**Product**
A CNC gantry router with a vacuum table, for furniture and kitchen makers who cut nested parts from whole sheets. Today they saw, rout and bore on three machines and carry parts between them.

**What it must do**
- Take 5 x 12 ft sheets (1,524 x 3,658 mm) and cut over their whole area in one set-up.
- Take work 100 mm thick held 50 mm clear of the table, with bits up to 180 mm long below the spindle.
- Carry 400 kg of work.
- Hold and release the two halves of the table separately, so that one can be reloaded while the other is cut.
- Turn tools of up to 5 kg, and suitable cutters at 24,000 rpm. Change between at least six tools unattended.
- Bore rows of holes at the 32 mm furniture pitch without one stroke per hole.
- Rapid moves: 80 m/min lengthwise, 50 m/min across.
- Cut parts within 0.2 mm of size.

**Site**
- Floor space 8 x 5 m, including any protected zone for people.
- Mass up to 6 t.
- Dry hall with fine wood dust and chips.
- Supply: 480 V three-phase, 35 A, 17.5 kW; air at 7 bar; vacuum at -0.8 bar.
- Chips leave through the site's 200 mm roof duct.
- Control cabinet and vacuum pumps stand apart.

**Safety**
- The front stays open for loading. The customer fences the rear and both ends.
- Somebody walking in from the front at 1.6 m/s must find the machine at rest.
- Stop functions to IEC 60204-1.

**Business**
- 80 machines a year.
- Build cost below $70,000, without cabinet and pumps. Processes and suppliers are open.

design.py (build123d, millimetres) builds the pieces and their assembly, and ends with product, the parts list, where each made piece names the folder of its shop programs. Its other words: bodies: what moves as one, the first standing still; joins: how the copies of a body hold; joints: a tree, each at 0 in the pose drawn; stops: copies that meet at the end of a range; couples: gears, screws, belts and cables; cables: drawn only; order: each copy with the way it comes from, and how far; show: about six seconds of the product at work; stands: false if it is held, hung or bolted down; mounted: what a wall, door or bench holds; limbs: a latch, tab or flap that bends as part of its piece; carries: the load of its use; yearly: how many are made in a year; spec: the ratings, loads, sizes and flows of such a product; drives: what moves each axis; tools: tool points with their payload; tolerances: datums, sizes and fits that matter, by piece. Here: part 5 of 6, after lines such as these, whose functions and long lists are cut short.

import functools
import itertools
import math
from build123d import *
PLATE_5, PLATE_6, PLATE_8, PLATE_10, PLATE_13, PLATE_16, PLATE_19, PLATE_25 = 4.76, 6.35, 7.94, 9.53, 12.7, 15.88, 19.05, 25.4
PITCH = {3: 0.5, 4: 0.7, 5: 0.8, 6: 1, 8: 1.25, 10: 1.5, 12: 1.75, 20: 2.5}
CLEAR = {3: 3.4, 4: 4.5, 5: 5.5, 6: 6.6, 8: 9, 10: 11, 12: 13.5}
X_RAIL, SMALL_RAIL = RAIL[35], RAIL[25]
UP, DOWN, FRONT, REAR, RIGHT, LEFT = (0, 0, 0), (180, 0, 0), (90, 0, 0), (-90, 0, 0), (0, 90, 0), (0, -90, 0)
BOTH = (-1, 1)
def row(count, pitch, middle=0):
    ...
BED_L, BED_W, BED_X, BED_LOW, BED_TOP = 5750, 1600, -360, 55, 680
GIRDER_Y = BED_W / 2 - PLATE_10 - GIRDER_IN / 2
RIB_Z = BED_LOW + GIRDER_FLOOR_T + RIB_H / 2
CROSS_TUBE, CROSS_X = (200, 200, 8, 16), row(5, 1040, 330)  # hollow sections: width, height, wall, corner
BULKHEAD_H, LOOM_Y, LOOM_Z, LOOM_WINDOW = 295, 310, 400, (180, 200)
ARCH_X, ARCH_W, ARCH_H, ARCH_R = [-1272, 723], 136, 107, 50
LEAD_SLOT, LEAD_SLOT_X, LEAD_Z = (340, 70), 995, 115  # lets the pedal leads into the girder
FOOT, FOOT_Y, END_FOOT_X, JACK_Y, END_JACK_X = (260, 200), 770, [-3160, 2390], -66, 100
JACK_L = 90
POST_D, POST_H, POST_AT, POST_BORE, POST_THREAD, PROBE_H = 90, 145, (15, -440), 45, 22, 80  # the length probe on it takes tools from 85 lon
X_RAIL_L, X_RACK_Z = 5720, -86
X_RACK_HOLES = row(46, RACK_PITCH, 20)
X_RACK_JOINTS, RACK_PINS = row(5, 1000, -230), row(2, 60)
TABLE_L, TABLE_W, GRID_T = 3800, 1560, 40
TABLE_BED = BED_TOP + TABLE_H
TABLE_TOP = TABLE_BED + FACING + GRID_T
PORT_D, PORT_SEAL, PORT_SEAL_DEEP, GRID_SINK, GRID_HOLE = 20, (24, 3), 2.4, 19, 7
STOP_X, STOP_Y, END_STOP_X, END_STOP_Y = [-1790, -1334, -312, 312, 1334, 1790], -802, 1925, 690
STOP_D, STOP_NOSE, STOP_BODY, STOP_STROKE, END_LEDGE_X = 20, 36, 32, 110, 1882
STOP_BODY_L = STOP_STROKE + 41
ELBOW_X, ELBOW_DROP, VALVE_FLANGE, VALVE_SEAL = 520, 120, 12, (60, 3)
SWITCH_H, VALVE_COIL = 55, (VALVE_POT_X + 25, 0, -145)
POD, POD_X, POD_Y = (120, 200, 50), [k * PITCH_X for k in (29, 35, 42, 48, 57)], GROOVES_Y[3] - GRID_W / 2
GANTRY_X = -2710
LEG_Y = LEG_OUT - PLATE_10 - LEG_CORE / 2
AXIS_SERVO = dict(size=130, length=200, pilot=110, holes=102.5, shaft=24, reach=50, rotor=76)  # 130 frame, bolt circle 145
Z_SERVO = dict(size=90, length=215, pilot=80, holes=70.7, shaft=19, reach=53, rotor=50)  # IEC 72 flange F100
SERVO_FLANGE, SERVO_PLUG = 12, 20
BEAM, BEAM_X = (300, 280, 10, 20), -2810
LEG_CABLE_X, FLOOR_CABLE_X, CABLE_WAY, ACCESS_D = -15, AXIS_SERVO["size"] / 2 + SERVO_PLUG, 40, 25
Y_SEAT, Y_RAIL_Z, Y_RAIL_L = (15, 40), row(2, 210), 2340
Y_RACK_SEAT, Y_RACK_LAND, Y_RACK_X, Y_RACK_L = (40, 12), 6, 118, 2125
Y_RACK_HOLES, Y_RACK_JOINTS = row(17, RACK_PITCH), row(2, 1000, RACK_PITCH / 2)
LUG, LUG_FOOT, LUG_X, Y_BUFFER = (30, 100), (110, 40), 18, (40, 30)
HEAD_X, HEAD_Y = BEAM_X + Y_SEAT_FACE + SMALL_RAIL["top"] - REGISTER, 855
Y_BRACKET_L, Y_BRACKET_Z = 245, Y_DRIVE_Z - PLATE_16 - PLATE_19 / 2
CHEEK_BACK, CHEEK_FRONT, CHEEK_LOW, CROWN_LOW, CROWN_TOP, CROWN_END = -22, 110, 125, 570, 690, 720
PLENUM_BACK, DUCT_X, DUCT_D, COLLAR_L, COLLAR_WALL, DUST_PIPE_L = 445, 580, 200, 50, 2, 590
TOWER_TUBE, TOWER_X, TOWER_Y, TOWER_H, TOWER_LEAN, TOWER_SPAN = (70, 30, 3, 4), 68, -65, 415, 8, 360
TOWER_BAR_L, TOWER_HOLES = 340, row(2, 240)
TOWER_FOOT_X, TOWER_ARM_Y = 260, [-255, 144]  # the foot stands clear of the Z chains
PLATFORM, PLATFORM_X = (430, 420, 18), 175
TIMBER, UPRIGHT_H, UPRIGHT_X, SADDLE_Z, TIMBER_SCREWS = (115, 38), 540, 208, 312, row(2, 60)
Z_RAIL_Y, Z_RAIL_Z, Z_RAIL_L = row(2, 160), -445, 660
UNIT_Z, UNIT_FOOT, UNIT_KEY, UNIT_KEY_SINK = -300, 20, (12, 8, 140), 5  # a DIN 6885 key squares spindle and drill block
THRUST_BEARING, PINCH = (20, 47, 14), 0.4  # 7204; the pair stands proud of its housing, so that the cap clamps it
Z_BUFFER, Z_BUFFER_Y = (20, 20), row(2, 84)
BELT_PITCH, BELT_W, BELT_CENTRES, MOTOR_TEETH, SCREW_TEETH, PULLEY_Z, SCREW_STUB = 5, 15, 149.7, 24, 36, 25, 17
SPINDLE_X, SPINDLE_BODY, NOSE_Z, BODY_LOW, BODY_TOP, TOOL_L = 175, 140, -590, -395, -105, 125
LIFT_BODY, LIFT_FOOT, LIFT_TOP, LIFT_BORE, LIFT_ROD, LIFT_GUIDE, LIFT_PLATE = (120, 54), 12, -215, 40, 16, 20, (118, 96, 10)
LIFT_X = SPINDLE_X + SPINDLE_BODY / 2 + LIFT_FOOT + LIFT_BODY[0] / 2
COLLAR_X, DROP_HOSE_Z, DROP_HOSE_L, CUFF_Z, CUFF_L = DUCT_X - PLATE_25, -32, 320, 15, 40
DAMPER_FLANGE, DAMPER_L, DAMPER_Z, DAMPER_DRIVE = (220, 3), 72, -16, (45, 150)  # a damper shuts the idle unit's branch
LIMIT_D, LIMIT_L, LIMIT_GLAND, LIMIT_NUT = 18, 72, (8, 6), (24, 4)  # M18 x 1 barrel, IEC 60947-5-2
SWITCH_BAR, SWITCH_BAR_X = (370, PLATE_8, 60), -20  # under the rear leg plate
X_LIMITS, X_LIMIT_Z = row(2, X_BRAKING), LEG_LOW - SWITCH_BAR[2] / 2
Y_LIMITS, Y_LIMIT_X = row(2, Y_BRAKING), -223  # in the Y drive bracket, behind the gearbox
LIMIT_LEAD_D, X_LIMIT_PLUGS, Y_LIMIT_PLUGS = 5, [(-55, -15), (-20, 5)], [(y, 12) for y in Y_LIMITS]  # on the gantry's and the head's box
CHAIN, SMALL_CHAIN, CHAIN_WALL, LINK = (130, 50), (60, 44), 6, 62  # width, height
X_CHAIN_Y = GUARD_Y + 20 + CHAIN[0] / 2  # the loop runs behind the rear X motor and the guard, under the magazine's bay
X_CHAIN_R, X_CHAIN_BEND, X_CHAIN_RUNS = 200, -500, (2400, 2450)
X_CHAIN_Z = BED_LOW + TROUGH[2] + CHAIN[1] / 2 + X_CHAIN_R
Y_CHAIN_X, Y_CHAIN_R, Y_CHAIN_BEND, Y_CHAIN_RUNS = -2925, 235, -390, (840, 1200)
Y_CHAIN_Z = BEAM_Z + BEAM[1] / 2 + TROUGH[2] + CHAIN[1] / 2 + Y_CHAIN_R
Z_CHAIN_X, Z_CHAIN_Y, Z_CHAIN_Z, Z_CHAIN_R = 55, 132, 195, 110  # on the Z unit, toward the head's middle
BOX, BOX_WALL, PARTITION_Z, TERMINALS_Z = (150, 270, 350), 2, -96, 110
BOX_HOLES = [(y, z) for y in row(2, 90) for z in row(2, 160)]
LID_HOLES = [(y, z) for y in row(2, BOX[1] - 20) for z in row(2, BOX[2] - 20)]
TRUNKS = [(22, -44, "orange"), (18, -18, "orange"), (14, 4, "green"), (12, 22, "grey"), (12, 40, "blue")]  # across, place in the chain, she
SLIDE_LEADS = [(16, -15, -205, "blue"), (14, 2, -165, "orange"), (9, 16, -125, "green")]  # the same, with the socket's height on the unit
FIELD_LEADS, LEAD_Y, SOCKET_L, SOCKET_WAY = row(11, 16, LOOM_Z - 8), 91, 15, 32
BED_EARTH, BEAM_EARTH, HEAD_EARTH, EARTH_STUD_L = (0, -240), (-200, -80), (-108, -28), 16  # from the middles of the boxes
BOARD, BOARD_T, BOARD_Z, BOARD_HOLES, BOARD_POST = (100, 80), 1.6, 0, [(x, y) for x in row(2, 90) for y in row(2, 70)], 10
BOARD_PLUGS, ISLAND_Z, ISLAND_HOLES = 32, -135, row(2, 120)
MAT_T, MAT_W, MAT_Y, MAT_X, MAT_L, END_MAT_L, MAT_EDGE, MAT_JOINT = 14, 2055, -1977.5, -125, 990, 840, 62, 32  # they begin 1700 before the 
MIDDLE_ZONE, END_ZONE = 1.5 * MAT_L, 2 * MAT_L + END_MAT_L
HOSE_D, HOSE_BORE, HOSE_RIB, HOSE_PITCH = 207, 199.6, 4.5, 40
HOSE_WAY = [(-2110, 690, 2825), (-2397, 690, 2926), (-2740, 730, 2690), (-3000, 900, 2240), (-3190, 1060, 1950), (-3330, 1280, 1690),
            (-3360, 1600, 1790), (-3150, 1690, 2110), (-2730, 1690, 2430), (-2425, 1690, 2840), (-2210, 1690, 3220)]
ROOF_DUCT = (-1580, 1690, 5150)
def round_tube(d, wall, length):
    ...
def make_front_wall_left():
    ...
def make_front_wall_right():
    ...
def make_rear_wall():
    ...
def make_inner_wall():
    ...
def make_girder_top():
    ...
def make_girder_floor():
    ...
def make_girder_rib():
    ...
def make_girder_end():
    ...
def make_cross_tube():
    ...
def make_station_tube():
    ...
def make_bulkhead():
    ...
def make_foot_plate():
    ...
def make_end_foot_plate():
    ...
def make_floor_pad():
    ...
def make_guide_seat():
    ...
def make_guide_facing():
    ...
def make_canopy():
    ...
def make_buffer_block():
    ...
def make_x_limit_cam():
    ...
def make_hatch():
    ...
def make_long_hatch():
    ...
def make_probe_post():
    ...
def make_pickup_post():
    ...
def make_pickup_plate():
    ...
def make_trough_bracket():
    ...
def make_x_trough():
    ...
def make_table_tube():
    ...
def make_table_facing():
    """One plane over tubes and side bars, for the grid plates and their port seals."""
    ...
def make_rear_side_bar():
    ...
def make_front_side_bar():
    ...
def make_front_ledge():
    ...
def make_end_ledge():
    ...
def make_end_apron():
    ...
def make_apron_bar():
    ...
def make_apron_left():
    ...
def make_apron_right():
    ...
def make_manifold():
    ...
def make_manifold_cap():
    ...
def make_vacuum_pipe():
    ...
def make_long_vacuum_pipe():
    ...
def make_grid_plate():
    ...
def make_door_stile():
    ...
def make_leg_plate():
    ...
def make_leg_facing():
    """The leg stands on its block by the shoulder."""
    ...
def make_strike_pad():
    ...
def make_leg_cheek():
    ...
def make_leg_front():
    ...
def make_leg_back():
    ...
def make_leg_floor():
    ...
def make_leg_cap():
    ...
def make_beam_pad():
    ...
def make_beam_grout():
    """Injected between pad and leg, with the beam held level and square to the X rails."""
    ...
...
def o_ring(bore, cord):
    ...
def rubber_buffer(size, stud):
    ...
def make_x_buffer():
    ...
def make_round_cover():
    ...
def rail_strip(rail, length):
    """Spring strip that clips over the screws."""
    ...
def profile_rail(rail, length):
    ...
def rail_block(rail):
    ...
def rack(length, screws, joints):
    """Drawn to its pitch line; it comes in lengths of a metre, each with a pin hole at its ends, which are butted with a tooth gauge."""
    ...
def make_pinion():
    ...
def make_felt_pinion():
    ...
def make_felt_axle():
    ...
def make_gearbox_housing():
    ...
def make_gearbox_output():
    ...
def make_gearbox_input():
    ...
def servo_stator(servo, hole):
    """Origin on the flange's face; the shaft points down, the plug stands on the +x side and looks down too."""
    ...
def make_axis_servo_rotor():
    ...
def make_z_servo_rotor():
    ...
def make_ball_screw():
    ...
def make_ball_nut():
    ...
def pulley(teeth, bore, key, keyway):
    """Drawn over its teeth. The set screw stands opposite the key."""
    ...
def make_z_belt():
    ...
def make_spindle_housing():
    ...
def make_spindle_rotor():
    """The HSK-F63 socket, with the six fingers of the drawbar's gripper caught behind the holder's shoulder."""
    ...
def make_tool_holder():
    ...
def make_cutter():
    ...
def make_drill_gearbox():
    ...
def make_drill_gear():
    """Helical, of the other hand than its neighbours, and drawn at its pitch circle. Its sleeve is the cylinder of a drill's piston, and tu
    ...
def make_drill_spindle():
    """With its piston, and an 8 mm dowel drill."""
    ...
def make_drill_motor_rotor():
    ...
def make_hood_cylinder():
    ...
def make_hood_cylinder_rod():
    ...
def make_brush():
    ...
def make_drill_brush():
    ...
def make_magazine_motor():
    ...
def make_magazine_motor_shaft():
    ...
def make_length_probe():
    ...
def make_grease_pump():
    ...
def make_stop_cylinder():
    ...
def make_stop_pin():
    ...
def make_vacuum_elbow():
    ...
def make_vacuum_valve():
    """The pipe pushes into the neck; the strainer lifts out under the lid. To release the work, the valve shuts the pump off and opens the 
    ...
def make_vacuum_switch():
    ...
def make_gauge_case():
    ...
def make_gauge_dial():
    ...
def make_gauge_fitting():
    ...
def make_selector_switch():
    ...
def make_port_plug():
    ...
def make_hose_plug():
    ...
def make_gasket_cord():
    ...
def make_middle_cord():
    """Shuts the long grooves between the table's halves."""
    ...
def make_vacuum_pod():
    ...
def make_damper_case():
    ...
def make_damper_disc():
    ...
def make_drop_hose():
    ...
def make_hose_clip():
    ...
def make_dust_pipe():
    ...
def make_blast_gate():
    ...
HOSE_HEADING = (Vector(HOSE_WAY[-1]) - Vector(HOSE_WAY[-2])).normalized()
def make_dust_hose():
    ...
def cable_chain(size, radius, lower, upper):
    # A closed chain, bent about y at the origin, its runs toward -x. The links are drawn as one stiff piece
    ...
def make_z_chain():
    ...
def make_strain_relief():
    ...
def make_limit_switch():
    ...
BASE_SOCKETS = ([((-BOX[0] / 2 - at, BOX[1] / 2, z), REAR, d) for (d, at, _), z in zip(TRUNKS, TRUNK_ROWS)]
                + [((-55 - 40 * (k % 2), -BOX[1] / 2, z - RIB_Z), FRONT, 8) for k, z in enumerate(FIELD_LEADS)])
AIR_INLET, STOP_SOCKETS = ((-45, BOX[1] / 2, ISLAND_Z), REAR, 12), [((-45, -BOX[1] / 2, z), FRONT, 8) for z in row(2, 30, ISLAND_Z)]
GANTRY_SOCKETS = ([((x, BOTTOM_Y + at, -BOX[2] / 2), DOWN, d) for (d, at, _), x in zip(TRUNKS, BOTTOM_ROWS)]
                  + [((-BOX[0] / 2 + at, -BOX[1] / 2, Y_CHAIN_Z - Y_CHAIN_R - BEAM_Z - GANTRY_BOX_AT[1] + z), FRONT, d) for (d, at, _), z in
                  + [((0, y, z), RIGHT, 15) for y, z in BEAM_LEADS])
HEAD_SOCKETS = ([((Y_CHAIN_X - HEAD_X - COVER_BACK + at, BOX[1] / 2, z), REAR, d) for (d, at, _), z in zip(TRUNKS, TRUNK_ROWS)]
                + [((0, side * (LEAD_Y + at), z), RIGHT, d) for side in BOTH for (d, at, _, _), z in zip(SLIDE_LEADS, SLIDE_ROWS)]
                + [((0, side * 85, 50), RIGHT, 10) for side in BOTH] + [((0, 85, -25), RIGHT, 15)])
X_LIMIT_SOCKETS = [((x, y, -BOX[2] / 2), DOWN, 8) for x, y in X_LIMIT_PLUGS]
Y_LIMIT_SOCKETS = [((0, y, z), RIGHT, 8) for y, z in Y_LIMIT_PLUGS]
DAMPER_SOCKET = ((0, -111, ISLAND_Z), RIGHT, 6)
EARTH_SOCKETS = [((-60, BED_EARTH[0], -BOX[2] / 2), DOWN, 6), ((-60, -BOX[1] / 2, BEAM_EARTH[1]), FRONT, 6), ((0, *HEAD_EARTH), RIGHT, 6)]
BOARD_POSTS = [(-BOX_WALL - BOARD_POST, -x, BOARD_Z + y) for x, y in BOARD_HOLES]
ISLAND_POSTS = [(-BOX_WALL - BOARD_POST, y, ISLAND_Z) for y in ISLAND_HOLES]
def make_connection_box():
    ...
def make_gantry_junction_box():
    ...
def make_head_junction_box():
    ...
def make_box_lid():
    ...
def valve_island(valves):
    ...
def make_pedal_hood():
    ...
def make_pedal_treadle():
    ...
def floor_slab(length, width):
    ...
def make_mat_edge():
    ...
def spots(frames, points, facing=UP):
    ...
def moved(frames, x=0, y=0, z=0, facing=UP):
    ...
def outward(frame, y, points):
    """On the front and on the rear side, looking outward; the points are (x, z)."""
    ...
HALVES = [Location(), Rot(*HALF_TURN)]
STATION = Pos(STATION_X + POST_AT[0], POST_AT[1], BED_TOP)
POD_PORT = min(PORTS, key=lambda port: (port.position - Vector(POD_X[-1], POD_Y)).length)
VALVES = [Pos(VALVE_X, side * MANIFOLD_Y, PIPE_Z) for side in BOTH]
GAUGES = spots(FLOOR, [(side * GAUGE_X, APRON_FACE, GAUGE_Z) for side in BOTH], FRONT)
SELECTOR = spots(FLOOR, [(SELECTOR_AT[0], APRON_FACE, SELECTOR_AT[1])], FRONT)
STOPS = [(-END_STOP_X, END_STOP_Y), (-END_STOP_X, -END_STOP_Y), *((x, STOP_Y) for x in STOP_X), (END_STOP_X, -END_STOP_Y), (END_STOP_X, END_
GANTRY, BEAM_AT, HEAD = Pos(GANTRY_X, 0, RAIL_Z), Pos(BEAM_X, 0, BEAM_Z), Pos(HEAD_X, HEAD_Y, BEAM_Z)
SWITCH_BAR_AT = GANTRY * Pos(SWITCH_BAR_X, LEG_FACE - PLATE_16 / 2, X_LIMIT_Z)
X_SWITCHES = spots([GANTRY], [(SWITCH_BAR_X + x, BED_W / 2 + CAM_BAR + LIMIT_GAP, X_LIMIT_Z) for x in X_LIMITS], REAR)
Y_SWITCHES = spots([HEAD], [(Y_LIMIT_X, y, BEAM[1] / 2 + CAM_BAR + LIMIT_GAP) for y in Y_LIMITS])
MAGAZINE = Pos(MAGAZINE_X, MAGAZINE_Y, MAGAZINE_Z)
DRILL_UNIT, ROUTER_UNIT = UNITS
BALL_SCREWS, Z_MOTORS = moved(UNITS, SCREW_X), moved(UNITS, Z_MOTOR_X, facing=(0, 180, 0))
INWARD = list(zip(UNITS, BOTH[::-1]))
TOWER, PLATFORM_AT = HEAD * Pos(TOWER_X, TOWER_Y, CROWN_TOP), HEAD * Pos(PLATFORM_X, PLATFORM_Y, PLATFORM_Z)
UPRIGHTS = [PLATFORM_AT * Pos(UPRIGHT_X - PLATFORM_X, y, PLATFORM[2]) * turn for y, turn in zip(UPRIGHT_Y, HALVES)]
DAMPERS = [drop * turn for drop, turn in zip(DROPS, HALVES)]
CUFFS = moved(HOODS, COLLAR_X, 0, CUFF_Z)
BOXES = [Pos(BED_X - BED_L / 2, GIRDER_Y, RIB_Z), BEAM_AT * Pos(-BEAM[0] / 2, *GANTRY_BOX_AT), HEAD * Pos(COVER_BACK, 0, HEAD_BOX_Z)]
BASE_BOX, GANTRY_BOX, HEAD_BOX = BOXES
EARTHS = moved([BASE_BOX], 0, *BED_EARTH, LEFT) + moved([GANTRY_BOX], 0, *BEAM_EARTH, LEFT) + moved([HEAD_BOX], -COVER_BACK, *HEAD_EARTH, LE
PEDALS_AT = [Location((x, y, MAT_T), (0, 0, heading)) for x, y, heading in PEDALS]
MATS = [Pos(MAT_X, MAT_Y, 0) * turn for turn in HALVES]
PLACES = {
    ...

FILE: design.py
    "Tower foot": moved([HEAD], TOWER_FOOT_X, 0, CROWN_TOP - TOWER_TUBE[1] / 2),
    "Tower arm": spots([HEAD], [((TOWER_X + TOWER_FOOT_X - TOWER_TUBE[0]) / 2, y, CROWN_TOP - TOWER_TUBE[1] / 2) for y in TOWER_ARM_Y]),
    "Tower post": [TOWER * turn * Location((0, -TOWER_SPAN / 2, TOWER_H / 2), (-TOWER_LEAN, 0, 0)) for turn in HALVES],
    "Tower bar": moved([TOWER], z=TOWER_H + TOWER_TUBE[1] / 2),
    "Tower rivet nut": spots([TOWER], [(0, y, TOWER_H + TOWER_TUBE[1]) for y in TOWER_HOLES]),
    "Hose platform": [PLATFORM_AT],
    "Platform screw": spots([TOWER], [(0, y, TOWER_H + TOWER_TUBE[1] + PLATFORM[2]) for y in TOWER_HOLES]),
    "Hose upright": UPRIGHTS,
    "Hose saddle": moved([PLATFORM_AT], UPRIGHT_X - PLATFORM_X, 0, PLATFORM[2] + SADDLE_Z),
    "Wood screw": spots(UPRIGHTS, [(x, 0, -PLATFORM[2]) for x in TIMBER_SCREWS], DOWN) + spots(UPRIGHTS, [(x, -TIMBER[1] / 2, SADDLE_Z) for x in TIMBER_SCREWS], FRONT),
    # electrics and mats
    "Connection box": [BASE_BOX],
    "Gantry junction box": [GANTRY_BOX],
    "Head junction box": [HEAD_BOX],
    "Box screw": spots(BOXES, [(-BOX_WALL, y, z) for y, z in BOX_HOLES], LEFT),
    "Box lid": BOXES,
    "Lid screw": spots(BOXES, [(-BOX[0] - BOX_WALL, y, z) for y, z in LID_HOLES], LEFT),
    "Valve board": moved([HEAD_BOX], -BOX_WALL - BOARD_POST, 0, BOARD_Z, (90, -90, 180)),
    "Board screw": spots([HEAD_BOX], [(x - BOARD_T, y, z) for x, y, z in BOARD_POSTS], LEFT),
    "Valve island": moved([HEAD_BOX], -BOX_WALL - BOARD_POST, 0, ISLAND_Z),
    "Stop valve": moved([BASE_BOX], -BOX_WALL - BOARD_POST, 0, ISLAND_Z),
    "Earth stud": EARTHS,
    "Island screw": spots([BASE_BOX, HEAD_BOX], [(x - 10, y, z) for x, y, z in ISLAND_POSTS], LEFT),
    "Limit switch": X_SWITCHES + Y_SWITCHES,
    "Limit switch nut": outward(SWITCH_BAR_AT, SWITCH_BAR[1] / 2, [(x, 0) for x in X_LIMITS])
    + [HEAD * Location((Y_LIMIT_X, y, Y_BRACKET_Z + side * PLATE_19 / 2), facing) for side, facing in zip(BOTH, (DOWN, UP)) for y in Y_LIMITS],
    "Pedal hood": PEDALS_AT,
    "Pedal treadle": PEDALS_AT,
    "Mat": moved(MATS[:1], -MAT_L / 4) + spots(MATS, [(x, 0, 0) for x in row(2, MAT_L, MIDDLE_ZONE / 2 + MAT_JOINT + MAT_L)]),
    "Half mat": moved(MATS[:1], MAT_L / 2),
    "End mat": moved(MATS, (MIDDLE_ZONE - END_MAT_L) / 2 + MAT_JOINT + END_ZONE),
    "Mat joint": moved(MATS, (MIDDLE_ZONE + MAT_JOINT) / 2),
    "Mat edge": moved(MATS, y=MAT_W / 2),
}


# ================================================================ cables
def to(body, x=None, y=None, z=None, r=0):
    """The next corner of a lead: the body that carries it, the coordinates that change, and its bend radius if not the least."""
    return body, (x, y, z), r


def lead(d, colour, body, start, *corners):
    stations = [(body, Vector(start), 0)]
    for carrier, change, r in corners:
        stations.append((carrier, Vector([old if new is None else new for old, new in zip(stations[-1][1], change)]), r or 3.4 * d))
    ways = [(b[1] - a[1]).normalized() for a, b in zip(stations, stations[1:])]
    through = [(body, stations[0][1], ways[0])]
    for (carrier, corner, r), before, after in zip(stations[1:], ways, ways[1:]):
        back = r * math.tan(math.radians(before.get_angle(after)) / 2)
        crown = [(corner + (after - before).normalized() * (math.hypot(r, back) - r), (before + after).normalized())] if back > 100 else []
        for point, way in ((corner - before * back, before), *crown, (corner + after * back, after)):
            if (point - through[-1][1]).length > 1:
                through.append((carrier, point, way))
    through.append((stations[-1][0], stations[-1][1], ways[-1]))
    return {"d": d, "finish": f"{colour} plastic", "through": [[carrier, list(point), list(way)] for carrier, point, way in through]}


def spot(frame, x, y, z):
    return (frame * Pos(x, y, z)).position


def socket(box, entry):
    return spot(box * Location(*entry[:2]), 0, 0, SOCKET_L)


def servo_plug(frame, servo):
    return spot(frame, servo["size"] / 2 + SERVO_PLUG, 0, servo["length"] - 50)


def trunk_cables():
    for k, (d, at, colour) in enumerate(TRUNKS):
        start, end = socket(BASE_BOX, BASE_SOCKETS[k]), socket(GANTRY_BOX, GANTRY_SOCKETS[k])
        yield lead(d, colour, "bed", start, to("bed", y=start.Y + 100), to("bed", y=X_CHAIN_Y + at, z=X_CHAIN_Z - X_CHAIN_R),
                   to("X chain", x=X_CHAIN_BEND + X_CHAIN_R, r=X_CHAIN_R), to("X chain", z=X_CHAIN_Z + X_CHAIN_R, r=X_CHAIN_R),
                   to("gantry", x=end.X), to("gantry", y=end.Y, z=end.Z - 100), to("gantry", z=end.Z))
        start, end = socket(GANTRY_BOX, GANTRY_SOCKETS[len(TRUNKS) + k]), socket(HEAD_BOX, HEAD_SOCKETS[k])
        yield lead(d, colour, "gantry", start, to("gantry", y=start.Y - 30), to("gantry", end.X, start.Y - 310, Y_CHAIN_Z - Y_CHAIN_R),
                   to("Y chain", y=Y_CHAIN_BEND - Y_CHAIN_R, r=Y_CHAIN_R), to("Y chain", z=Y_CHAIN_Z + Y_CHAIN_R, r=Y_CHAIN_R),
                   to("head", y=end.Y + 85), to("head", z=end.Z), to("head", y=end.Y))


def gantry_cables():
    front, rear, magazine = (socket(GANTRY_BOX, entry) for entry in GANTRY_SOCKETS[-3:])
    for start, motor in zip((front, rear), PLACES["Axis servo stator"]):
        end = servo_plug(motor, AXIS_SERVO)
        across = [to("gantry", y=-LEG_Y)] if start is front else []
        yield lead(15, "orange", "gantry", start, to("gantry", x=BEAM_X + LEG_CABLE_X), *across, to("gantry", z=1050), to("gantry", x=end.X, z=700),
                   to("gantry", z=end.Z), to("gantry", y=end.Y))
    end = spot(MAGAZINE, -45 - SOCKET_L, 0, -150)
    yield lead(10, "orange", "gantry", magazine, to("gantry", x=BEAM_X + 20), to("gantry", y=end.Y), to("gantry", z=end.Z), to("gantry", x=end.X))


def head_cables():
    for k, ((unit, side), slide) in enumerate(zip(INWARD, ("drill slide", "router slide"))):
        for n, (d, at, z, colour) in enumerate(SLIDE_LEADS):
            rise = spot(unit, Z_CHAIN_X - Z_CHAIN_R, side * (Z_CHAIN_Y - at), Z_CHAIN_Z + Z_CHAIN_R)
            end = spot(unit, Z_CHAIN_X + Z_CHAIN_R, side * (SPINDLE_BODY / 2 + 10), z)
            yield lead(d, colour, "head", socket(HEAD_BOX, HEAD_SOCKETS[len(TRUNKS) + 3 * k + n]), to("head", x=rise.X),
                       to(slide, y=rise.Y, z=1870), to(slide, z=rise.Z, r=Z_CHAIN_R), to(slide, x=end.X, r=Z_CHAIN_R), to(slide, z=end.Z), to(slide, y=end.Y))
        end = servo_plug(Z_MOTORS[k], Z_SERVO)
        yield lead(10, "orange", "head", socket(HEAD_BOX, HEAD_SOCKETS[k - 3]), to("head", x=end.X), to("head", y=end.Y), to("head", z=end.Z))
    end = servo_plug(PLACES["Axis servo stator"][2], AXIS_SERVO)
    yield lead(15, "orange", "head", socket(HEAD_BOX, HEAD_SOCKETS[-1]), to("head", x=end.X), to("head", z=end.Z))
    for y, colour in zip((-20, 15, 23), ("grey", "blue", "blue")):  # the hood cylinder's air, and its reed switches
        end = spot(ROUTER_UNIT, LIFT_X, y, LIFT_TOP)
        yield lead(6, colour, "router slide", spot(ROUTER_UNIT, SPINDLE_X + SPINDLE_BODY / 2, y, -150), to("router slide", x=end.X), to("router slide", z=end.Z))
    for z, far in ((BOARD_Z + BOARD_PLUGS, TERMINALS_Z), (BOARD_Z - BOARD_PLUGS, ISLAND_Z + 28)):
        start, end = spot(HEAD_BOX, -BOX_WALL - BOARD_POST - BOARD_T, 0, z), spot(HEAD_BOX, -40, 0, far)
        yield lead(6, "grey", "head", start, to("head", x=end.X), to("head", z=end.Z))
    (x, y, z), end = HEAD_SOCKETS[len(TRUNKS) - 1][0], spot(HEAD_BOX, 0, 52.5, ISLAND_Z)  # air into the valve island, and from it to each slide
    yield lead(10, "blue", "head", spot(HEAD_BOX, x, y - BOX_WALL, z), to("head", y=end.Y))
    for side, entry in zip(BOTH, HEAD_SOCKETS[len(TRUNKS)::len(SLIDE_LEADS)]):
        start, end = spot(HEAD_BOX, -72, -side * 13, ISLAND_Z + side * 16), spot(HEAD_BOX, -BOX_WALL, *entry[0][1:])
        yield lead(12, "blue", "head", start, to("head", x=start.X - 45), to("head", y=end.Y, z=end.Z), to("head", x=end.X))
    (half, reach), start = DAMPER_DRIVE, socket(HEAD_BOX, DAMPER_SOCKET)  # a twin tube to the first damper, and on to the second
    end = spot(DAMPERS[0], -half, reach - 15, DAMPER_Z)
    yield lead(6, "blue", "head", start, to("head", x=start.X + 25), to("head", z=end.Z + 85), to("head", x=HEAD_X + PLENUM_BACK - 25), to("head", y=end.Y),
               to("head", z=end.Z), to("head", x=end.X))
    yield lead(6, "blue", "head", spot(DAMPERS[0], 0, reach, DAMPER_Z), to("head", y=spot(DAMPERS[1], 0, reach, 0).Y))


def limit_cables():
    for switch, entry in zip(X_SWITCHES, X_LIMIT_SOCKETS):  # along the rear leg's skirt, and up its back
        end = socket(GANTRY_BOX, entry)
        yield lead(LIMIT_LEAD_D, "yellow", "gantry", spot(switch, 0, 0, LIMIT_L + LIMIT_GLAND[1]), to("gantry", y=end.Y), to("gantry", x=end.X), to("gantry", z=end.Z))
    for switch, entry, side in zip(Y_SWITCHES, Y_LIMIT_SOCKETS, BOTH):  # between the Y motor and its cover
        start, end = spot(switch, 0, 0, LIMIT_L + LIMIT_GLAND[1]), socket(HEAD_BOX, entry)
        yield lead(LIMIT_LEAD_D, "yellow", "head", start, to("head", z=start.Z + 10), to("head", y=start.Y - side * 10, z=start.Z + 35), to("head", z=end.Z - 70),
                   to("head", end.X + 30, end.Y, end.Z), to("head", x=end.X))


def stop_loops(d, colour, z, stops):
    """From each stop cylinder to the next."""
    for (x0, y0), (x1, y1) in zip(stops, stops[1:]):
        way = [Vector(x0, y0, z), *[Vector(max(x0, x1, key=abs), STOP_Y, z)] * (x0 != x1 and y0 != y1), Vector(x1, y1, z)]
        way[0], way[-1] = (end + (near - end).normalized() * STOP_BODY / 2 for end, near in ((way[0], way[1]), (way[-1], way[-2])))
        yield lead(d, colour, "bed", way[0], *(to("bed", *p) for p in way[1:]))


def stop_cables():
    """Each field's stops have a valve of their own; the selector can keep the right field's front stops down. One lead gathers the reed switches."""
    rear, half = END_STOP_Y - STOP_BODY / 2, len(STOPS) // 2
    yield lead(6, "grey", "bed", spot(BASE_BOX, -40, 0, TERMINALS_Z), to("bed", z=RIB_Z + ISLAND_Z + 28))
    for (x, y, z), _, _ in (AIR_INLET, *STOP_SOCKETS):
        yield lead(8, "blue", "bed", spot(BASE_BOX, x, math.copysign(25.5, y), z), to("bed", y=GIRDER_Y + y - math.copysign(BOX_WALL, y)))
    for side, entry in zip(BOTH, STOP_SOCKETS):
        yield lead(8, "blue", "bed", socket(BASE_BOX, entry), to("bed", y=LOOM_Y + 40 - 10 * side), to("bed", x=GANTRY_X, z=LOOM_Z),
                   to("bed", x=side * END_STOP_X), to("bed", z=760), to("bed", y=rear))
    for group in (STOPS[:half], STOPS[half:-2], STOPS[-2:]):
        yield from stop_loops(8, "blue", 790, group)
    inlet, outlet = (spot(SELECTOR[0], 0, side * 9, -30) for side in BOTH)
    yield lead(8, "blue", "bed", (*STOPS[-2], TABLE_BED - STOP_BODY_L), to("bed", z=695), to("bed", y=inlet.Y, z=710), to("bed", x=inlet.X), to("bed", z=inlet.Z))
    yield lead(8, "blue", "bed", outlet, to("bed", z=810), to("bed", STOP_X[-1] - STOP_BODY / 2, STOP_Y))
    yield lead(6, "grey", "bed", socket(BASE_BOX, BASE_SOCKETS[-1]), to("bed", y=LOOM_Y), to("bed", x=-END_STOP_X), to("bed", z=855), to("bed", y=rear))
    yield from stop_loops(6, "grey", 830, STOPS)


def pod_hoses():
    """From the one open port to the pods on either side, and on from pod to pod."""
    port = POD_PORT.position
    ends = sorted([x + side * POD[0] / 2 for x in POD_X for side in BOTH] + row(2, 16, port.X))[1:-1]
    for start, end in zip(ends[::2], ends[1::2]):
        yield lead(6, "black", "bed", (start, port.Y - 2, TABLE_TOP + 14), to("bed", x=end))


def earth_leads():
    for body, box, entry, stud in zip(("bed", "gantry", "head"), BOXES, EARTH_SOCKETS, EARTHS):
        start, end = socket(box, entry), spot(stud, 0, 0, EARTH_STUD_L)
        yield lead(6, "#a9c22e", body, start, *[to(body, y=end.Y, z=end.Z)] * (entry[1] != RIGHT), to(body, x=end.X))


def bed_cables():
    starts = iter(socket(BASE_BOX, entry) for entry in BASE_SOCKETS[len(TRUNKS):])
    loom = to("bed", y=LOOM_Y)
    edge = MAT_Y + MAT_W / 2 + MAT_EDGE
    for arch, pedal in zip(ARCH_X, PEDALS_AT):  # out through an arch, along the bed and into the contact housing
        near, end = spot(pedal, -100, 72, 30), spot(pedal, -42, 72, 30)
        yield lead(10, "black", "bed", next(starts), loom, to("bed", x=arch + 45), to("bed", y=-350), to("bed", z=LEAD_Z), to("bed", y=near.Y),
                   to("bed", *near), to("bed", *end))
    for x in (ARCH_X[0] - 200, CROSS_X[2] - 200, ARCH_X[1] + 200):
        yield lead(6, "black", "bed", next(starts), loom, to("bed", x=x), to("bed", y=-350), to("bed", z=3), to("bed", y=edge))
    for valve, switch, clear in zip(VALVES, PLACES["Vacuum switch"], (36, 24)):
        end = spot(valve, *VALVE_COIL)
        yield lead(6, "grey", "bed", next(starts), loom, to("bed", x=end.X + clear), to("bed", z=end.Z), to("bed", y=end.Y), to("bed", x=end.X))
        end = spot(switch, 0, 0, SWITCH_H)
        yield lead(6, "grey", "bed", next(starts), loom, to("bed", x=end.X + clear), to("bed", z=end.Z + clear), to("bed", end.X, end.Y), to("bed", z=end.Z))
    end = spot(STATION, 24, 0, POST_H + 30)
    yield lead(6, "grey", "bed", next(starts), loom, to("bed", x=end.X + 140), to("bed", y=end.Y), to("bed", z=end.Z), to("bed", x=end.X))
    for gauge in GAUGES:
        yield lead(6, "blue", "bed", spot(gauge, 0, 0, -34), to("bed", y=-TABLE_W / 2 - 14))


def drop_hoses():
    for hose, cuff, body in zip(PLACES["Drop hose"], CUFFS, ("drill slide", "hood")):
        yield lead(HOSE_D, "#b98d52", "head", spot(hose, 0, 0, -DROP_HOSE_L), to(body, *spot(cuff, 0, 0, CUFF_L)))


def roof_hose():
    return {"d": HOSE_D + HOSE_RIB, "finish": HOSE, "through": [["head", HOSE_WAY[-1], list(HOSE_HEADING)], ["bed", ROOF_DUCT, [0, 0, 1]]]}


def placed(name, piece):
    return [place * piece for place in PLACES[name]]


if __name__ == "__main__":
    assembly = Compound(children=[
        *placed("Front wall left", make_front_wall_left()),  # Front wall left
        *placed("Front wall right", make_front_wall_right()),  # Front wall right
        *placed("Rear wall", make_rear_wall()),  # Rear wall
        *placed("Inner wall", make_inner_wall()),  # Inner wall
        *placed("Girder top", make_girder_top()),  # Girder top
        *placed("Girder floor", make_girder_floor()),  # Girder floor
        *placed("Girder rib", make_girder_rib()),  # Girder rib
        *placed("Girder end", make_girder_end()),  # Girder end
        *placed("Cross tube", make_cross_tube()),  # Cross tube
        *placed("Station tube", make_station_tube()),  # Station tube
        *placed("Bulkhead", make_bulkhead()),  # Bulkhead
        *placed("Foot plate", make_foot_plate()),  # Foot plate
        *placed("End foot plate", make_end_foot_plate()),  # End foot plate
        *placed("Floor pad", make_floor_pad()),  # Floor pad
        *placed("Jack screw", set_screw(20, JACK_L)),  # Jack screw
        *placed("Jack lock nut", thin_nut(20, 30, 10)),  # Jack lock nut
        *placed("Guide seat", make_guide_seat()),  # Guide seat
        *placed("Guide facing", make_guide_facing()),  # Guide facing
        *placed("Canopy", make_canopy()),  # Canopy
        *placed("X rail", profile_rail(X_RAIL, X_RAIL_L)),  # X rail
        *placed("X rail strip", rail_strip(X_RAIL, X_RAIL_L)),  # X rail strip
        *placed("X rail screw", cap_screw(8, 35)),  # X rail screw
        *placed("X rack", rack(BED_L, X_RACK_HOLES, X_RACK_JOINTS)),  # X rack
        *placed("X rack screw", cap_screw(6, 30)),  # X rack screw
        *placed("Buffer block", make_buffer_block()),  # Buffer block
        *placed("Buffer block screw", cap_screw(8, 80)),  # Buffer block screw
        *placed("X buffer", make_x_buffer()),  # X buffer
        *placed("X limit cam", make_x_limit_cam()),  # X limit cam
        *placed("Hatch", make_hatch()),  # Hatch
        *placed("Long hatch", make_long_hatch()),  # Long hatch
        *placed("Hatch screw", button_screw(6, 12)),  # Hatch screw
        *placed("Blanking screw", button_screw(6, 12)),  # Blanking screw
        *placed("Round cover", make_round_cover()),  # Round cover
        *placed("Probe post", make_probe_post()),  # Probe post
        *placed("Probe post screw", cap_screw(10, 110)),  # Probe post screw
        *placed("Length probe", make_length_probe()),  # Length probe
        *placed("Pickup post", make_pickup_post()),  # Pickup post
        *placed("Pickup plate", make_pickup_plate()),  # Pickup plate
        *placed("Trough bracket", make_trough_bracket()),  # Trough bracket
        *placed("X trough", make_x_trough()),  # X trough
        *placed("X cable chain", cable_chain(CHAIN, X_CHAIN_R, *X_CHAIN_RUNS)),  # X cable chain
        *placed("Table tube", make_table_tube()),  # Table tube
        *placed("Front side bar", make_front_side_bar()),  # Front side bar
        *placed("Rear side bar", make_rear_side_bar()),  # Rear side bar
        *placed("Table facing", make_table_facing()),  # Table facing
        *placed("Front ledge", make_front_ledge()),  # Front ledge
        *placed("End ledge", make_end_ledge()),  # End ledge
        *placed("End apron", make_end_apron()),  # End apron
        *placed("Apron bar", make_apron_bar()),  # Apron bar
        *placed("Apron left", make_apron_left()),  # Apron left
        *placed("Apron right", make_apron_right()),  # Apron right
        *placed("Apron screw", button_screw(6, 12)),  # Apron screw
        *placed("Gauge case", make_gauge_case()),  # Gauge case
        *placed("Gauge dial", make_gauge_dial()),  # Gauge dial
        *placed("Gauge screw", cap_screw(3, 6)),  # Gauge screw
        *placed("Gauge fitting", make_gauge_fitting()),  # Gauge fitting
        *placed("Selector switch", make_selector_switch()),  # Selector switch
        *placed("Selector nut", thin_nut(22, 28, 6)),  # Selector nut
        *placed("Manifold", make_manifold()),  # Manifold
        *placed("Manifold cap", make_manifold_cap()),  # Manifold cap
        *placed("Vacuum valve", make_vacuum_valve()),  # Vacuum valve
        *placed("Vacuum valve screw", cap_screw(6, 20)),  # Vacuum valve screw
        *placed("Vacuum switch", make_vacuum_switch()),  # Vacuum switch
        *placed("Vacuum elbow", make_vacuum_elbow()),  # Vacuum elbow
        *placed("Elbow screw", cap_screw(6, 20)),  # Elbow screw
        *placed("Valve seal", o_ring(*VALVE_SEAL)),  # Valve seal
        *placed("Vacuum pipe", make_vacuum_pipe()),  # Vacuum pipe
        *placed("Long vacuum pipe", make_long_vacuum_pipe()),  # Long vacuum pipe
        *placed("Grid plate", make_grid_plate()),  # Grid plate
        *placed("Grid screw", washer_screw(6, 35)),  # Grid screw
        *placed("Port seal", o_ring(*PORT_SEAL)),  # Port seal
        *placed("Port plug", make_port_plug()),  # Port plug
        *placed("Hose plug", make_hose_plug()),  # Hose plug
        *placed("Gasket cord", make_gasket_cord()),  # Gasket cord
        *placed("Middle cord", make_middle_cord()),  # Middle cord
        *placed("Stop cylinder", make_stop_cylinder()),  # Stop cylinder
        *placed("Stop pin", make_stop_pin()),  # Stop pin
        *placed("Vacuum pod", make_vacuum_pod()),  # Vacuum pod
        *placed("Door stile", make_door_stile()),  # Door stile
        *placed("X block", rail_block(X_RAIL)),  # X block
        *placed("X block screw", washer_screw(8, 30)),  # X block screw
        *placed("Leg plate", make_leg_plate()),  # Leg plate
        *placed("Leg facing", make_leg_facing()),  # Leg facing
        *placed("Strike pad", make_strike_pad()),  # Strike pad
        *placed("Leg cheek", make_leg_cheek()),  # Leg cheek
        *placed("Leg front", make_leg_front()),  # Leg front
        *placed("Leg back", make_leg_back()),  # Leg back
        *placed("Leg floor", make_leg_floor()),  # Leg floor
        *placed("Leg cap", make_leg_cap()),  # Leg cap
        *placed("Cable grommet", make_cable_grommet()),  # Cable grommet
        *placed("Leg hatch", make_leg_hatch()),  # Leg hatch
        *placed("Leg hatch screw", button_screw(6, 12)),  # Leg hatch screw
        *placed("Front guard arm", make_front_guard_arm()),  # Front guard arm
        *placed("Rear guard arm", make_rear_guard_arm()),  # Rear guard arm

        *placed("Arm rivet nut", rivet_nut(8)),  # Arm rivet nut
        *placed("Chain arm", make_chain_arm()),  # Chain arm
        *placed("X switch bar", make_x_switch_bar()),  # X switch bar
        *placed("Drive flange", make_drive_flange()),  # Drive flange
        *placed("Drive flange screw", washer_screw(10, 30)),  # Drive flange screw
        *placed("Gearbox housing", make_gearbox_housing()),  # Gearbox housing
        *placed("Gearbox output", make_gearbox_output()),  # Gearbox output
        *placed("Gearbox input", make_gearbox_input()),  # Gearbox input
        *placed("Clamp screw", cap_screw(6, 20)),  # Clamp screw
        *placed("Gearbox screw", cap_screw(8, 20)),  # Gearbox screw
        *placed("Pinion", make_pinion()),  # Pinion
        *placed("Pinion key", parallel_key(8, 7, 20)),  # Pinion key
        *placed("Felt axle", make_felt_axle()),  # Felt axle
        *placed("Felt pinion", make_felt_pinion()),  # Felt pinion
        *placed("Axis servo stator", servo_stator(AXIS_SERVO, CLEAR[8])),  # Axis servo stator
        *placed("Axis servo rotor", make_axis_servo_rotor()),  # Axis servo rotor
        *placed("Axis servo screw", cap_screw(8, 30)),  # Axis servo screw
        *placed("Beam", make_beam()),  # Beam
        *placed("Beam end", make_beam_end()),  # Beam end
        *placed("Beam end screw", button_screw(6, 12)),  # Beam end screw
        *placed("Beam pad", make_beam_pad()),  # Beam pad
        *placed("Beam grout", make_beam_grout()),  # Beam grout
        *placed("Beam screw", cap_screw(12, 40)),  # Beam screw
        *placed("Dowel", make_dowel()),  # Dowel
        *placed("Y rail seat", make_y_rail_seat()),  # Y rail seat
        *placed("Y rail facing", make_y_rail_facing()),  # Y rail facing
        *placed("Y rack seat", make_y_rack_seat()),  # Y rack seat
        *placed("Y rack facing", make_y_rack_facing()),  # Y rack facing
        *placed("Y rail", profile_rail(SMALL_RAIL, Y_RAIL_L)),  # Y rail
        *placed("Y rail strip", rail_strip(SMALL_RAIL, Y_RAIL_L)),  # Y rail strip
        *placed("Y rail screw", cap_screw(6, 25)),  # Y rail screw
        *placed("Y rack", rack(Y_RACK_L, Y_RACK_HOLES, Y_RACK_JOINTS)),  # Y rack
        *placed("Y rack screw", cap_screw(6, 30)),  # Y rack screw
        *placed("Buffer lug", make_buffer_lug()),  # Buffer lug
        *placed("Y buffer", rubber_buffer(Y_BUFFER, 8)),  # Y buffer
        *placed("Y limit cam", make_y_limit_cam()),  # Y limit cam
        *placed("Y trough", make_y_trough()),  # Y trough
        *placed("Y trough tail", make_y_trough_tail()),  # Y trough tail
        *placed("Y cable chain", cable_chain(CHAIN, Y_CHAIN_R, *Y_CHAIN_RUNS)),  # Y cable chain
        *placed("Curtain hanger", make_curtain_hanger()),  # Curtain hanger
        *placed("Inner curtain", make_inner_curtain()),  # Inner curtain
        *placed("Inner curtain bar", make_inner_curtain_bar()),  # Inner curtain bar
        *placed("Inner curtain screw", button_screw(6, 16)),  # Inner curtain screw
        *placed("Front guard", make_front_guard()),  # Front guard
        *placed("Rear guard", make_rear_guard()),  # Rear guard
        *placed("Guard lid", make_guard_lid()),  # Guard lid
        *placed("Guard screw", button_screw(8, 12)),  # Guard screw
        *placed("Arm screw", button_screw(8, 20)),  # Arm screw
        *placed("Post liner", make_post_liner()),  # Post liner
        *placed("Chip chute", make_chip_chute()),  # Chip chute
        *placed("Window", make_window()),  # Window
        *placed("Window bar", make_window_bar()),  # Window bar
        *placed("Window screw", button_screw(8, 20)),  # Window screw
        *placed("Side panel", make_side_panel()),  # Side panel
        *placed("Panel top tube", make_panel_top_tube()),  # Panel top tube
        *placed("Panel bottom tube", make_panel_bottom_tube()),  # Panel bottom tube
        *placed("Panel end bar", make_panel_end_bar()),  # Panel end bar
        *placed("Panel screw", cap_screw(6, 16)),  # Panel screw
        *placed("Curtain rivet nut", rivet_nut(6)),  # Curtain rivet nut
        *placed("Outer curtain", make_outer_curtain()),  # Outer curtain
        *placed("Outer curtain bar", make_outer_curtain_bar()),  # Outer curtain bar
        *placed("Outer curtain screw", button_screw(6, 20)),  # Outer curtain screw
        *placed("Bay wall", make_bay_wall()),  # Bay wall
        *placed("Bay lid", make_bay_lid()),  # Bay lid
        *placed("Pump nut", clinch_nut(6)),  # Pump nut
        *placed("Grease pump", make_grease_pump()),  # Grease pump
        *placed("Grease pump screw", cap_screw(6, 16)),  # Grease pump screw
        *placed("Magazine shelf", make_magazine_shelf()),  # Magazine shelf
        *placed("Magazine motor", make_magazine_motor()),  # Magazine motor
        *placed("Magazine motor shaft", make_magazine_motor_shaft()),  # Magazine motor shaft
        *placed("Magazine motor screw", cap_screw(6, 30)),  # Magazine motor screw
        *placed("Magazine key", parallel_key(6, 6, 20)),  # Magazine key
        *placed("Magazine hub", make_magazine_hub()),  # Magazine hub
        *placed("Hub washer", round_tube(28, 9.5, 3)),  # Hub washer
        *placed("Hub screw", cap_screw(8, 20)),  # Hub screw
        *placed("Magazine disc", make_magazine_disc()),  # Magazine disc
        *placed("Disc screw", cap_screw(6, 20)),  # Disc screw
        *placed("Tool fork", make_tool_fork()),  # Tool fork
        *placed("Fork screw", washer_screw(6, 25)),  # Fork screw
        *placed("Tool holder", make_tool_holder()),  # Tool holder
        *placed("Cutter", make_cutter()),  # Cutter
        *placed("Y block", rail_block(SMALL_RAIL)),  # Y block
        *placed("Y block screw", cap_screw(6, 20)),  # Y block screw
        *placed("Carriage plate", make_carriage_plate()),  # Carriage plate
        *placed("Y drive bracket", make_y_drive_bracket()),  # Y drive bracket
        *placed("Y bracket foot", make_y_bracket_foot()),  # Y bracket foot
        *placed("Y bracket screw", cap_screw(8, 30)),  # Y bracket screw
        *placed("Y bracket dowel", make_dowel()),  # Y bracket dowel
        *placed("Z rail", profile_rail(SMALL_RAIL, Z_RAIL_L)),  # Z rail
        *placed("Z rail strip", rail_strip(SMALL_RAIL, Z_RAIL_L)),  # Z rail strip
        *placed("Z rail screw", cap_screw(6, 25)),  # Z rail screw
        *placed("Z block", rail_block(SMALL_RAIL)),  # Z block
        *placed("Z block screw", cap_screw(6, 25)),  # Z block screw
        *placed("Z slide", make_z_slide()),  # Z slide
        *placed("Unit key", parallel_key(*UNIT_KEY)),  # Unit key
        *placed("Ball screw", make_ball_screw()),  # Ball screw
        *placed("Ball nut", make_ball_nut()),  # Ball nut
        *placed("Ball nut bolt", cap_screw(6, 25)),  # Ball nut bolt
        *placed("Nut bracket", make_nut_bracket()),  # Nut bracket
        *placed("Grease nipple", make_grease_nipple()),  # Grease nipple
        *placed("Nut bracket screw", cap_screw(8, 30)),  # Nut bracket screw
        *placed("Bearing housing", make_bearing_housing()),  # Bearing housing
        *placed("Housing screw", cap_screw(8, 60)),  # Housing screw
        *placed("Bearing inner ring", round_tube(THRUST_BEARING[0] + 13, 6.5, THRUST_BEARING[2])),  # Bearing inner ring
        *placed("Bearing outer ring", round_tube(THRUST_BEARING[1], 6.95, THRUST_BEARING[2])),  # Bearing outer ring
        *placed("Bearing cap", make_bearing_cap()),  # Bearing cap
        *placed("Bearing cap screw", cap_screw(6, 20)),  # Bearing cap screw
        *placed("Bearing spacer", make_bearing_spacer()),  # Bearing spacer
        *placed("Bearing lock nut", make_bearing_lock_nut()),  # Bearing lock nut
        *placed("Z stop block", make_z_stop_block()),  # Z stop block
        *placed("Stop block screw", cap_screw(8, 60)),  # Stop block screw
        *placed("Z buffer", rubber_buffer(Z_BUFFER, 6)),  # Z buffer
        *placed("Z motor plate", make_z_motor_plate()),  # Z motor plate
        *placed("Motor plate screw", washer_screw(8, 30)),  # Motor plate screw
        *placed("Z servo stator", servo_stator(Z_SERVO, 6)),  # Z servo stator
        *placed("Z servo rotor", make_z_servo_rotor()),  # Z servo rotor
        *placed("Z servo screw", cap_screw(6, 25)),  # Z servo screw
        *placed("Motor pulley", pulley(MOTOR_TEETH, Z_SERVO["shaft"], 6, 2.8)),  # Motor pulley
        *placed("Motor pulley key", parallel_key(6, 6, 20)),  # Motor pulley key
        *placed("Driven pulley", pulley(SCREW_TEETH, SCREW_STUB, 5, 2.3)),  # Driven pulley
        *placed("Driven pulley key", parallel_key(5, 5, 20)),  # Driven pulley key
        *placed("Pulley set screw", set_screw(5, 8)),  # Pulley set screw
        *placed("Z belt", make_z_belt()),  # Z belt
        *placed("Z chain bracket", make_z_chain_bracket()),  # Z chain bracket
        *placed("Strain relief", make_strain_relief()),  # Strain relief
        *placed("Chain bracket screw", cap_screw(6, 16)),  # Chain bracket screw
        *placed("Z cable chain", make_z_chain()),  # Z cable chain
        *placed("Chain end screw", cap_screw(6, 12)),  # Chain end screw
        *placed("Z chain bar", make_z_chain_bar()),  # Z chain bar
        *placed("Chain bar screw", washer_screw(6, 30)),  # Chain bar screw
        *placed("Spindle housing", make_spindle_housing()),  # Spindle housing
        *placed("Spindle rotor", make_spindle_rotor()),  # Spindle rotor
        *placed("Drill gearbox", make_drill_gearbox()),  # Drill gearbox
        *placed("Drill motor rotor", make_drill_motor_rotor()),  # Drill motor rotor
        *placed("Left hand gear", make_drill_gear()),  # Left hand gear
        *placed("Right hand gear", make_drill_gear()),  # Right hand gear
        *placed("Left hand drill", make_drill_spindle()),  # Left hand drill
        *placed("Right hand drill", make_drill_spindle()),  # Right hand drill
        *placed("Unit screw", cap_screw(8, 40)),  # Unit screw
        *placed("Drill hood tray", make_drill_hood_tray()),  # Drill hood tray
        *placed("Drill hood lid", make_drill_hood_lid()),  # Drill hood lid
        *placed("Router hood tray", make_router_hood_tray()),  # Router hood tray
        *placed("Router hood lid", make_router_hood_lid()),  # Router hood lid
        *placed("Hood bar", make_hood_bar()),  # Hood bar
        *placed("Hood screw", cap_screw(6, 20)),  # Hood screw
        *placed("Hood cylinder", make_hood_cylinder()),  # Hood cylinder
        *placed("Hood cylinder rod", make_hood_cylinder_rod()),  # Hood cylinder rod
        *placed("Hood cylinder screw", cap_screw(6, 25)),  # Hood cylinder screw
        *placed("Brush", make_brush()),  # Brush
        *placed("Drill brush", make_drill_brush()),  # Drill brush
        *placed("Brush nut", clinch_nut(4)),  # Brush nut
        *placed("Brush screw", cap_screw(4, 8)),  # Brush screw
        *placed("Head cheek", make_head_cheek()),  # Head cheek
        *placed("Cheek screw", button_screw(8, 20)),  # Cheek screw
        *placed("Crown tube", make_crown_tube()),  # Crown tube
        *placed("Crown foot", make_crown_foot()),  # Crown foot
        *placed("Crown screw", cap_screw(8, 40)),  # Crown screw
        *placed("Motor cover", make_motor_cover()),  # Motor cover
        *placed("Cover nut", clinch_nut(6)),  # Cover nut
        *placed("Cover screw", button_screw(6, 12)),  # Cover screw
        *placed("Dust box", make_dust_box()),  # Dust box
        *placed("Dust box lid", make_dust_box_lid()),  # Dust box lid
        *placed("Duct collar", make_duct_collar()),  # Duct collar
        *placed("Damper case", make_damper_case()),  # Damper case
        *placed("Damper disc", make_damper_disc()),  # Damper disc
        *placed("Damper nut", clinch_nut(6)),  # Damper nut
        *placed("Damper screw", button_screw(6, 12)),  # Damper screw
        *placed("Drop hose", make_drop_hose()),  # Drop hose
        *placed("Drop hose cuff", round_tube(HOSE_D, (HOSE_D - HOSE_BORE) / 2, CUFF_L)),  # Drop hose cuff
        *placed("Hose clip", make_hose_clip()),  # Hose clip
        *placed("Cuff clip", make_hose_clip()),  # Cuff clip
        *placed("Dust pipe", make_dust_pipe()),  # Dust pipe
        *placed("Blast gate", make_blast_gate()),  # Blast gate
        *placed("Dust hose", make_dust_hose()),  # Dust hose
        *placed("Tower foot", make_tower_foot()),  # Tower foot
        *placed("Tower arm", make_tower_arm()),  # Tower arm
        *placed("Tower post", make_tower_post()),  # Tower post
        *placed("Tower bar", make_tower_bar()),  # Tower bar
        *placed("Tower rivet nut", rivet_nut(6)),  # Tower rivet nut
        *placed("Hose platform", make_hose_platform()),  # Hose platform
        *placed("Platform screw", washer_screw(6, 35)),  # Platform screw
        *placed("Hose upright", make_hose_upright()),  # Hose upright
        *placed("Hose saddle", make_hose_saddle()),  # Hose saddle
        *placed("Wood screw", wood_screw(5, 70)),  # Wood screw
        *placed("Connection box", make_connection_box()),  # Connection box
        *placed("Gantry junction box", make_gantry_junction_box()),  # Gantry junction box
        *placed("Head junction box", make_head_junction_box()),  # Head junction box
        *placed("Box screw", button_screw(6, 12)),  # Box screw
        *placed("Box lid", make_box_lid()),  # Box lid
        *placed("Lid screw", button_screw(6, 12)),  # Lid screw
        *placed("Valve board", make_valve_board()),  # Valve board
        *placed("Board screw", cap_screw(3, 6)),  # Board screw
        *placed("Valve island", valve_island(4)),  # Valve island
        *placed("Stop valve", valve_island(2)),  # Stop valve
        *placed("Earth stud", make_earth_stud()),  # Earth stud
        *placed("Island screw", cap_screw(4, 16)),  # Island screw
        *placed("Limit switch", make_limit_switch()),  # Limit switch
        *placed("Limit switch nut", thin_nut(LIMIT_D, *LIMIT_NUT)),  # Limit switch nut
        *placed("Pedal hood", make_pedal_hood()),  # Pedal hood
        *placed("Pedal treadle", make_pedal_treadle()),  # Pedal treadle
        *placed("Mat", floor_slab(MAT_L, MAT_W)),  # Mat
        *placed("Half mat", floor_slab(MAT_L / 2, MAT_W)),  # Half mat
        *placed("End mat", floor_slab(END_MAT_L, MAT_W)),  # End mat
        *placed("Mat joint", floor_slab(MAT_JOINT, MAT_W)),  # Mat joint
        *placed("Mat edge", make_mat_edge()),  # Mat edge
    ])

# ================================================================ product
GREY, WHITE, HOSE = "#b4bac4 paint", "#c9c9d2 paint", "#dcb673 plastic"
STEEL, SHEET, ALUMINIUM = "mild steel S235", "steel DC01", "aluminium 6061-T6"
X, Y, Z = [1, 0, 0], [0, 1, 0], [0, 0, 1]
FROM_LEFT, FROM_FRONT, FROM_BELOW = [-1, 0, 0], [0, -1, 0], [0, 0, -1]


def made(material, finish, *names, **more):
    return {name: {"folder": name.lower().replace(" ", "_"), "material": material, "finish": finish, **more} for name in names}


def standard(what, *names, finish="blackened steel"):
    return {name: {"bought": what, "finish": finish} for name in names}


def bought(what, material, finish, grams, *threads, **more):
    return {"bought": what, "material": material, "finish": finish, "grams": grams, "threads": [t for some in threads for t in some], **more}


def threads(points, facing, size, depth, pitch=0, male=False):
    return [{"male": male, "d": size, "pitch": pitch or PITCH[size], "from": list(p), "to": list(spot(Location(p, facing), 0, 0, -depth))} for p in points]


def each(*names):
    return [f"{name}-{k + 1}" for name in names for k in range(len(PLACES[name]))]


def share(k, sets, *names):
    """The copies that belong to the k-th of so many like sets."""
    return [copy for name in names for n, copy in enumerate(each(name)) if n * sets // len(PLACES[name]) == k]


def place_of(copy):
    name, _, number = copy.rpartition("-")
    return PLACES[name][int(number) - 1]


def axis_of(place, sign=1):
    return [round(sign * v, 6) + 0.0 for v in place.z_axis.direction]


def put(copies, way, travel=300):
    return {"put": [copies] if isinstance(copies, str) else copies, "from": way, "travel": travel}


def poured(copies):
    return [{"put": [copy], "in_place": "poured"} for copy in copies]


def singly(copies, way, travel=300):
    return [put(copy, way, travel) for copy in copies]


def driven(copies, travel=60):
    """Screws and the like go in along their own axes."""
    ways = {}
    for copy in copies:
        ways.setdefault(tuple(axis_of(place_of(copy))), []).append(copy)
    return [put(some, list(way), travel) for way, some in ways.items()]


def aside(name, way, travel, first, *steps):
    return [{"group": name, "steps": [{"put": [first] if isinstance(first, str) else first}, *steps]}, put("@" + name, way, travel)]


def joined(how, firsts, seconds):
    return [[a, b, how] for a in ([firsts] if isinstance(firsts, str) else firsts) for b in seconds]


def paired(how, firsts, seconds):
    return [[a, b, how] for a, b in zip(firsts, seconds)]


RAIL_35 = "profile rail and carriage 35, standard, with cover strip, 49.5 kN"
RAIL_25 = "profile rail and carriage 25, standard, with cover strip, 26.5 kN"
RACK_SET = "rack and pinion set, helical, module 2, ground, 30 teeth, with felt greasing pinion"
GEARBOX = "planetary gearbox 10:1, size 120, 3 arcmin, 180 N m"
AXIS_MOTOR = "AC servo motor 400 V 2.8 kW, 5.7 N m, 17 N m peak, 4800 rpm, absolute encoder"
Z_MOTOR = "AC servo motor 400 V 1 kW, 3.2 N m, 9.5 N m peak, 3000 rpm, absolute encoder, spring brake 4 N m"
BALL_SCREW = "ball screw and nut 25 x 10, thread 435 long, 29 kN"
BEARING = "angular contact ball bearing 7204 B 2RS, 20 x 47 x 14"
SPINDLE = "router spindle motor 380 V 7.5 kW, 8 N m, 24000 rpm, HSK-F63, air cooled, with encoder, drawbar switches and thermistor"
TOOL = "router tool, preset and balanced: collet chuck HSK-F63 with a carbide-tipped 16 mm cutter"
DRILL_BLOCK = "drill gearbox, 7 spindles at 32 mm, each set 50 forward and locked by its own piston and 24 V 1 W valve, with motor 380 V 1.5 kW, 3 N m, encoder"
INDEXER = "geared servo motor 400 V 200 W, planetary 50:1, 28 N m, absolute encoder"
HOOD_LIFT = "guided air cylinder 40 x 100, two 20 mm guide rods, 750 N at 6 bar, with side foot and reed switches"
DAMPER = "butterfly damper 200 with air rotary actuator, 3 N m at 6 bar"
STRETCH_HOSE = "PU spiral hose 200, 900 long, shuts up to 300"
STOP_LIFT = "pop-up stop air cylinder 25 x 110, spring return, 245 N at 6 bar, with reed switch"
GAUGE = "panel vacuum gauge 63, -1 to 0 bar, with front flange"
PEDAL = "foot switch with hood, momentary, 24 V 3 A"
SELECTOR_SWITCH = "selector switch 22 mm, pneumatic 3/2"
SAFETY_MAT = "safety switch mat 24 V, three zones, with joint strips and ramps"
ORIGIN = [(0, 0, 0)]
LID_THREADS = threads([(-BOX[0], y, z) for y, z in LID_HOLES], LEFT, 6, 12)

PIECES = {
    **made(STEEL, GREY, "Front wall left", "Front wall right", "Rear wall", "Inner wall", "Girder top", "Girder floor", "Girder rib", "Girder end",
           "Cross tube", "Station tube", "Bulkhead", "Guide seat", "Canopy", "Trough bracket", "X trough", "Pickup post", "Pickup plate",
           "Table tube", "Front side bar", "Rear side bar", "Front ledge", "End ledge", "Apron bar", "Manifold", "Manifold cap",
           "Leg plate", "Strike pad", "Leg cheek", "Leg front", "Leg back", "Leg floor", "Leg cap", "Front guard arm", "Rear guard arm",
           "Chain arm", "Beam end", "Beam pad", "Y rail seat", "Y rack seat", "Buffer lug", "Y trough", "Y trough tail", "Curtain hanger", "Magazine shelf",
           "Inner curtain bar", "Outer curtain bar", "Panel top tube", "Panel bottom tube", "Panel end bar",
           "Y drive bracket", "Y bracket foot", "Crown tube", "Crown foot", "Duct collar", "Hood bar", "Tower foot", "Tower arm", "Tower post", "Tower bar"),
    **made(STEEL, GREY, "Foot plate", threads=threads([(0, JACK_Y, PLATE_25 / 2)], UP, 20, PLATE_25)),
    **made(STEEL, GREY, "End foot plate", threads=threads([(END_JACK_X, JACK_Y, PLATE_25 / 2)], UP, 20, PLATE_25)),
    **made(STEEL, GREY, "Beam", inside="blackened steel"),
    **made(SHEET, GREY, "Hatch", "Long hatch", "Leg hatch", "Apron left", "Apron right", "End apron", "Motor cover",
           "Router hood tray", "Router hood lid", "Drill hood tray", "Drill hood lid"),
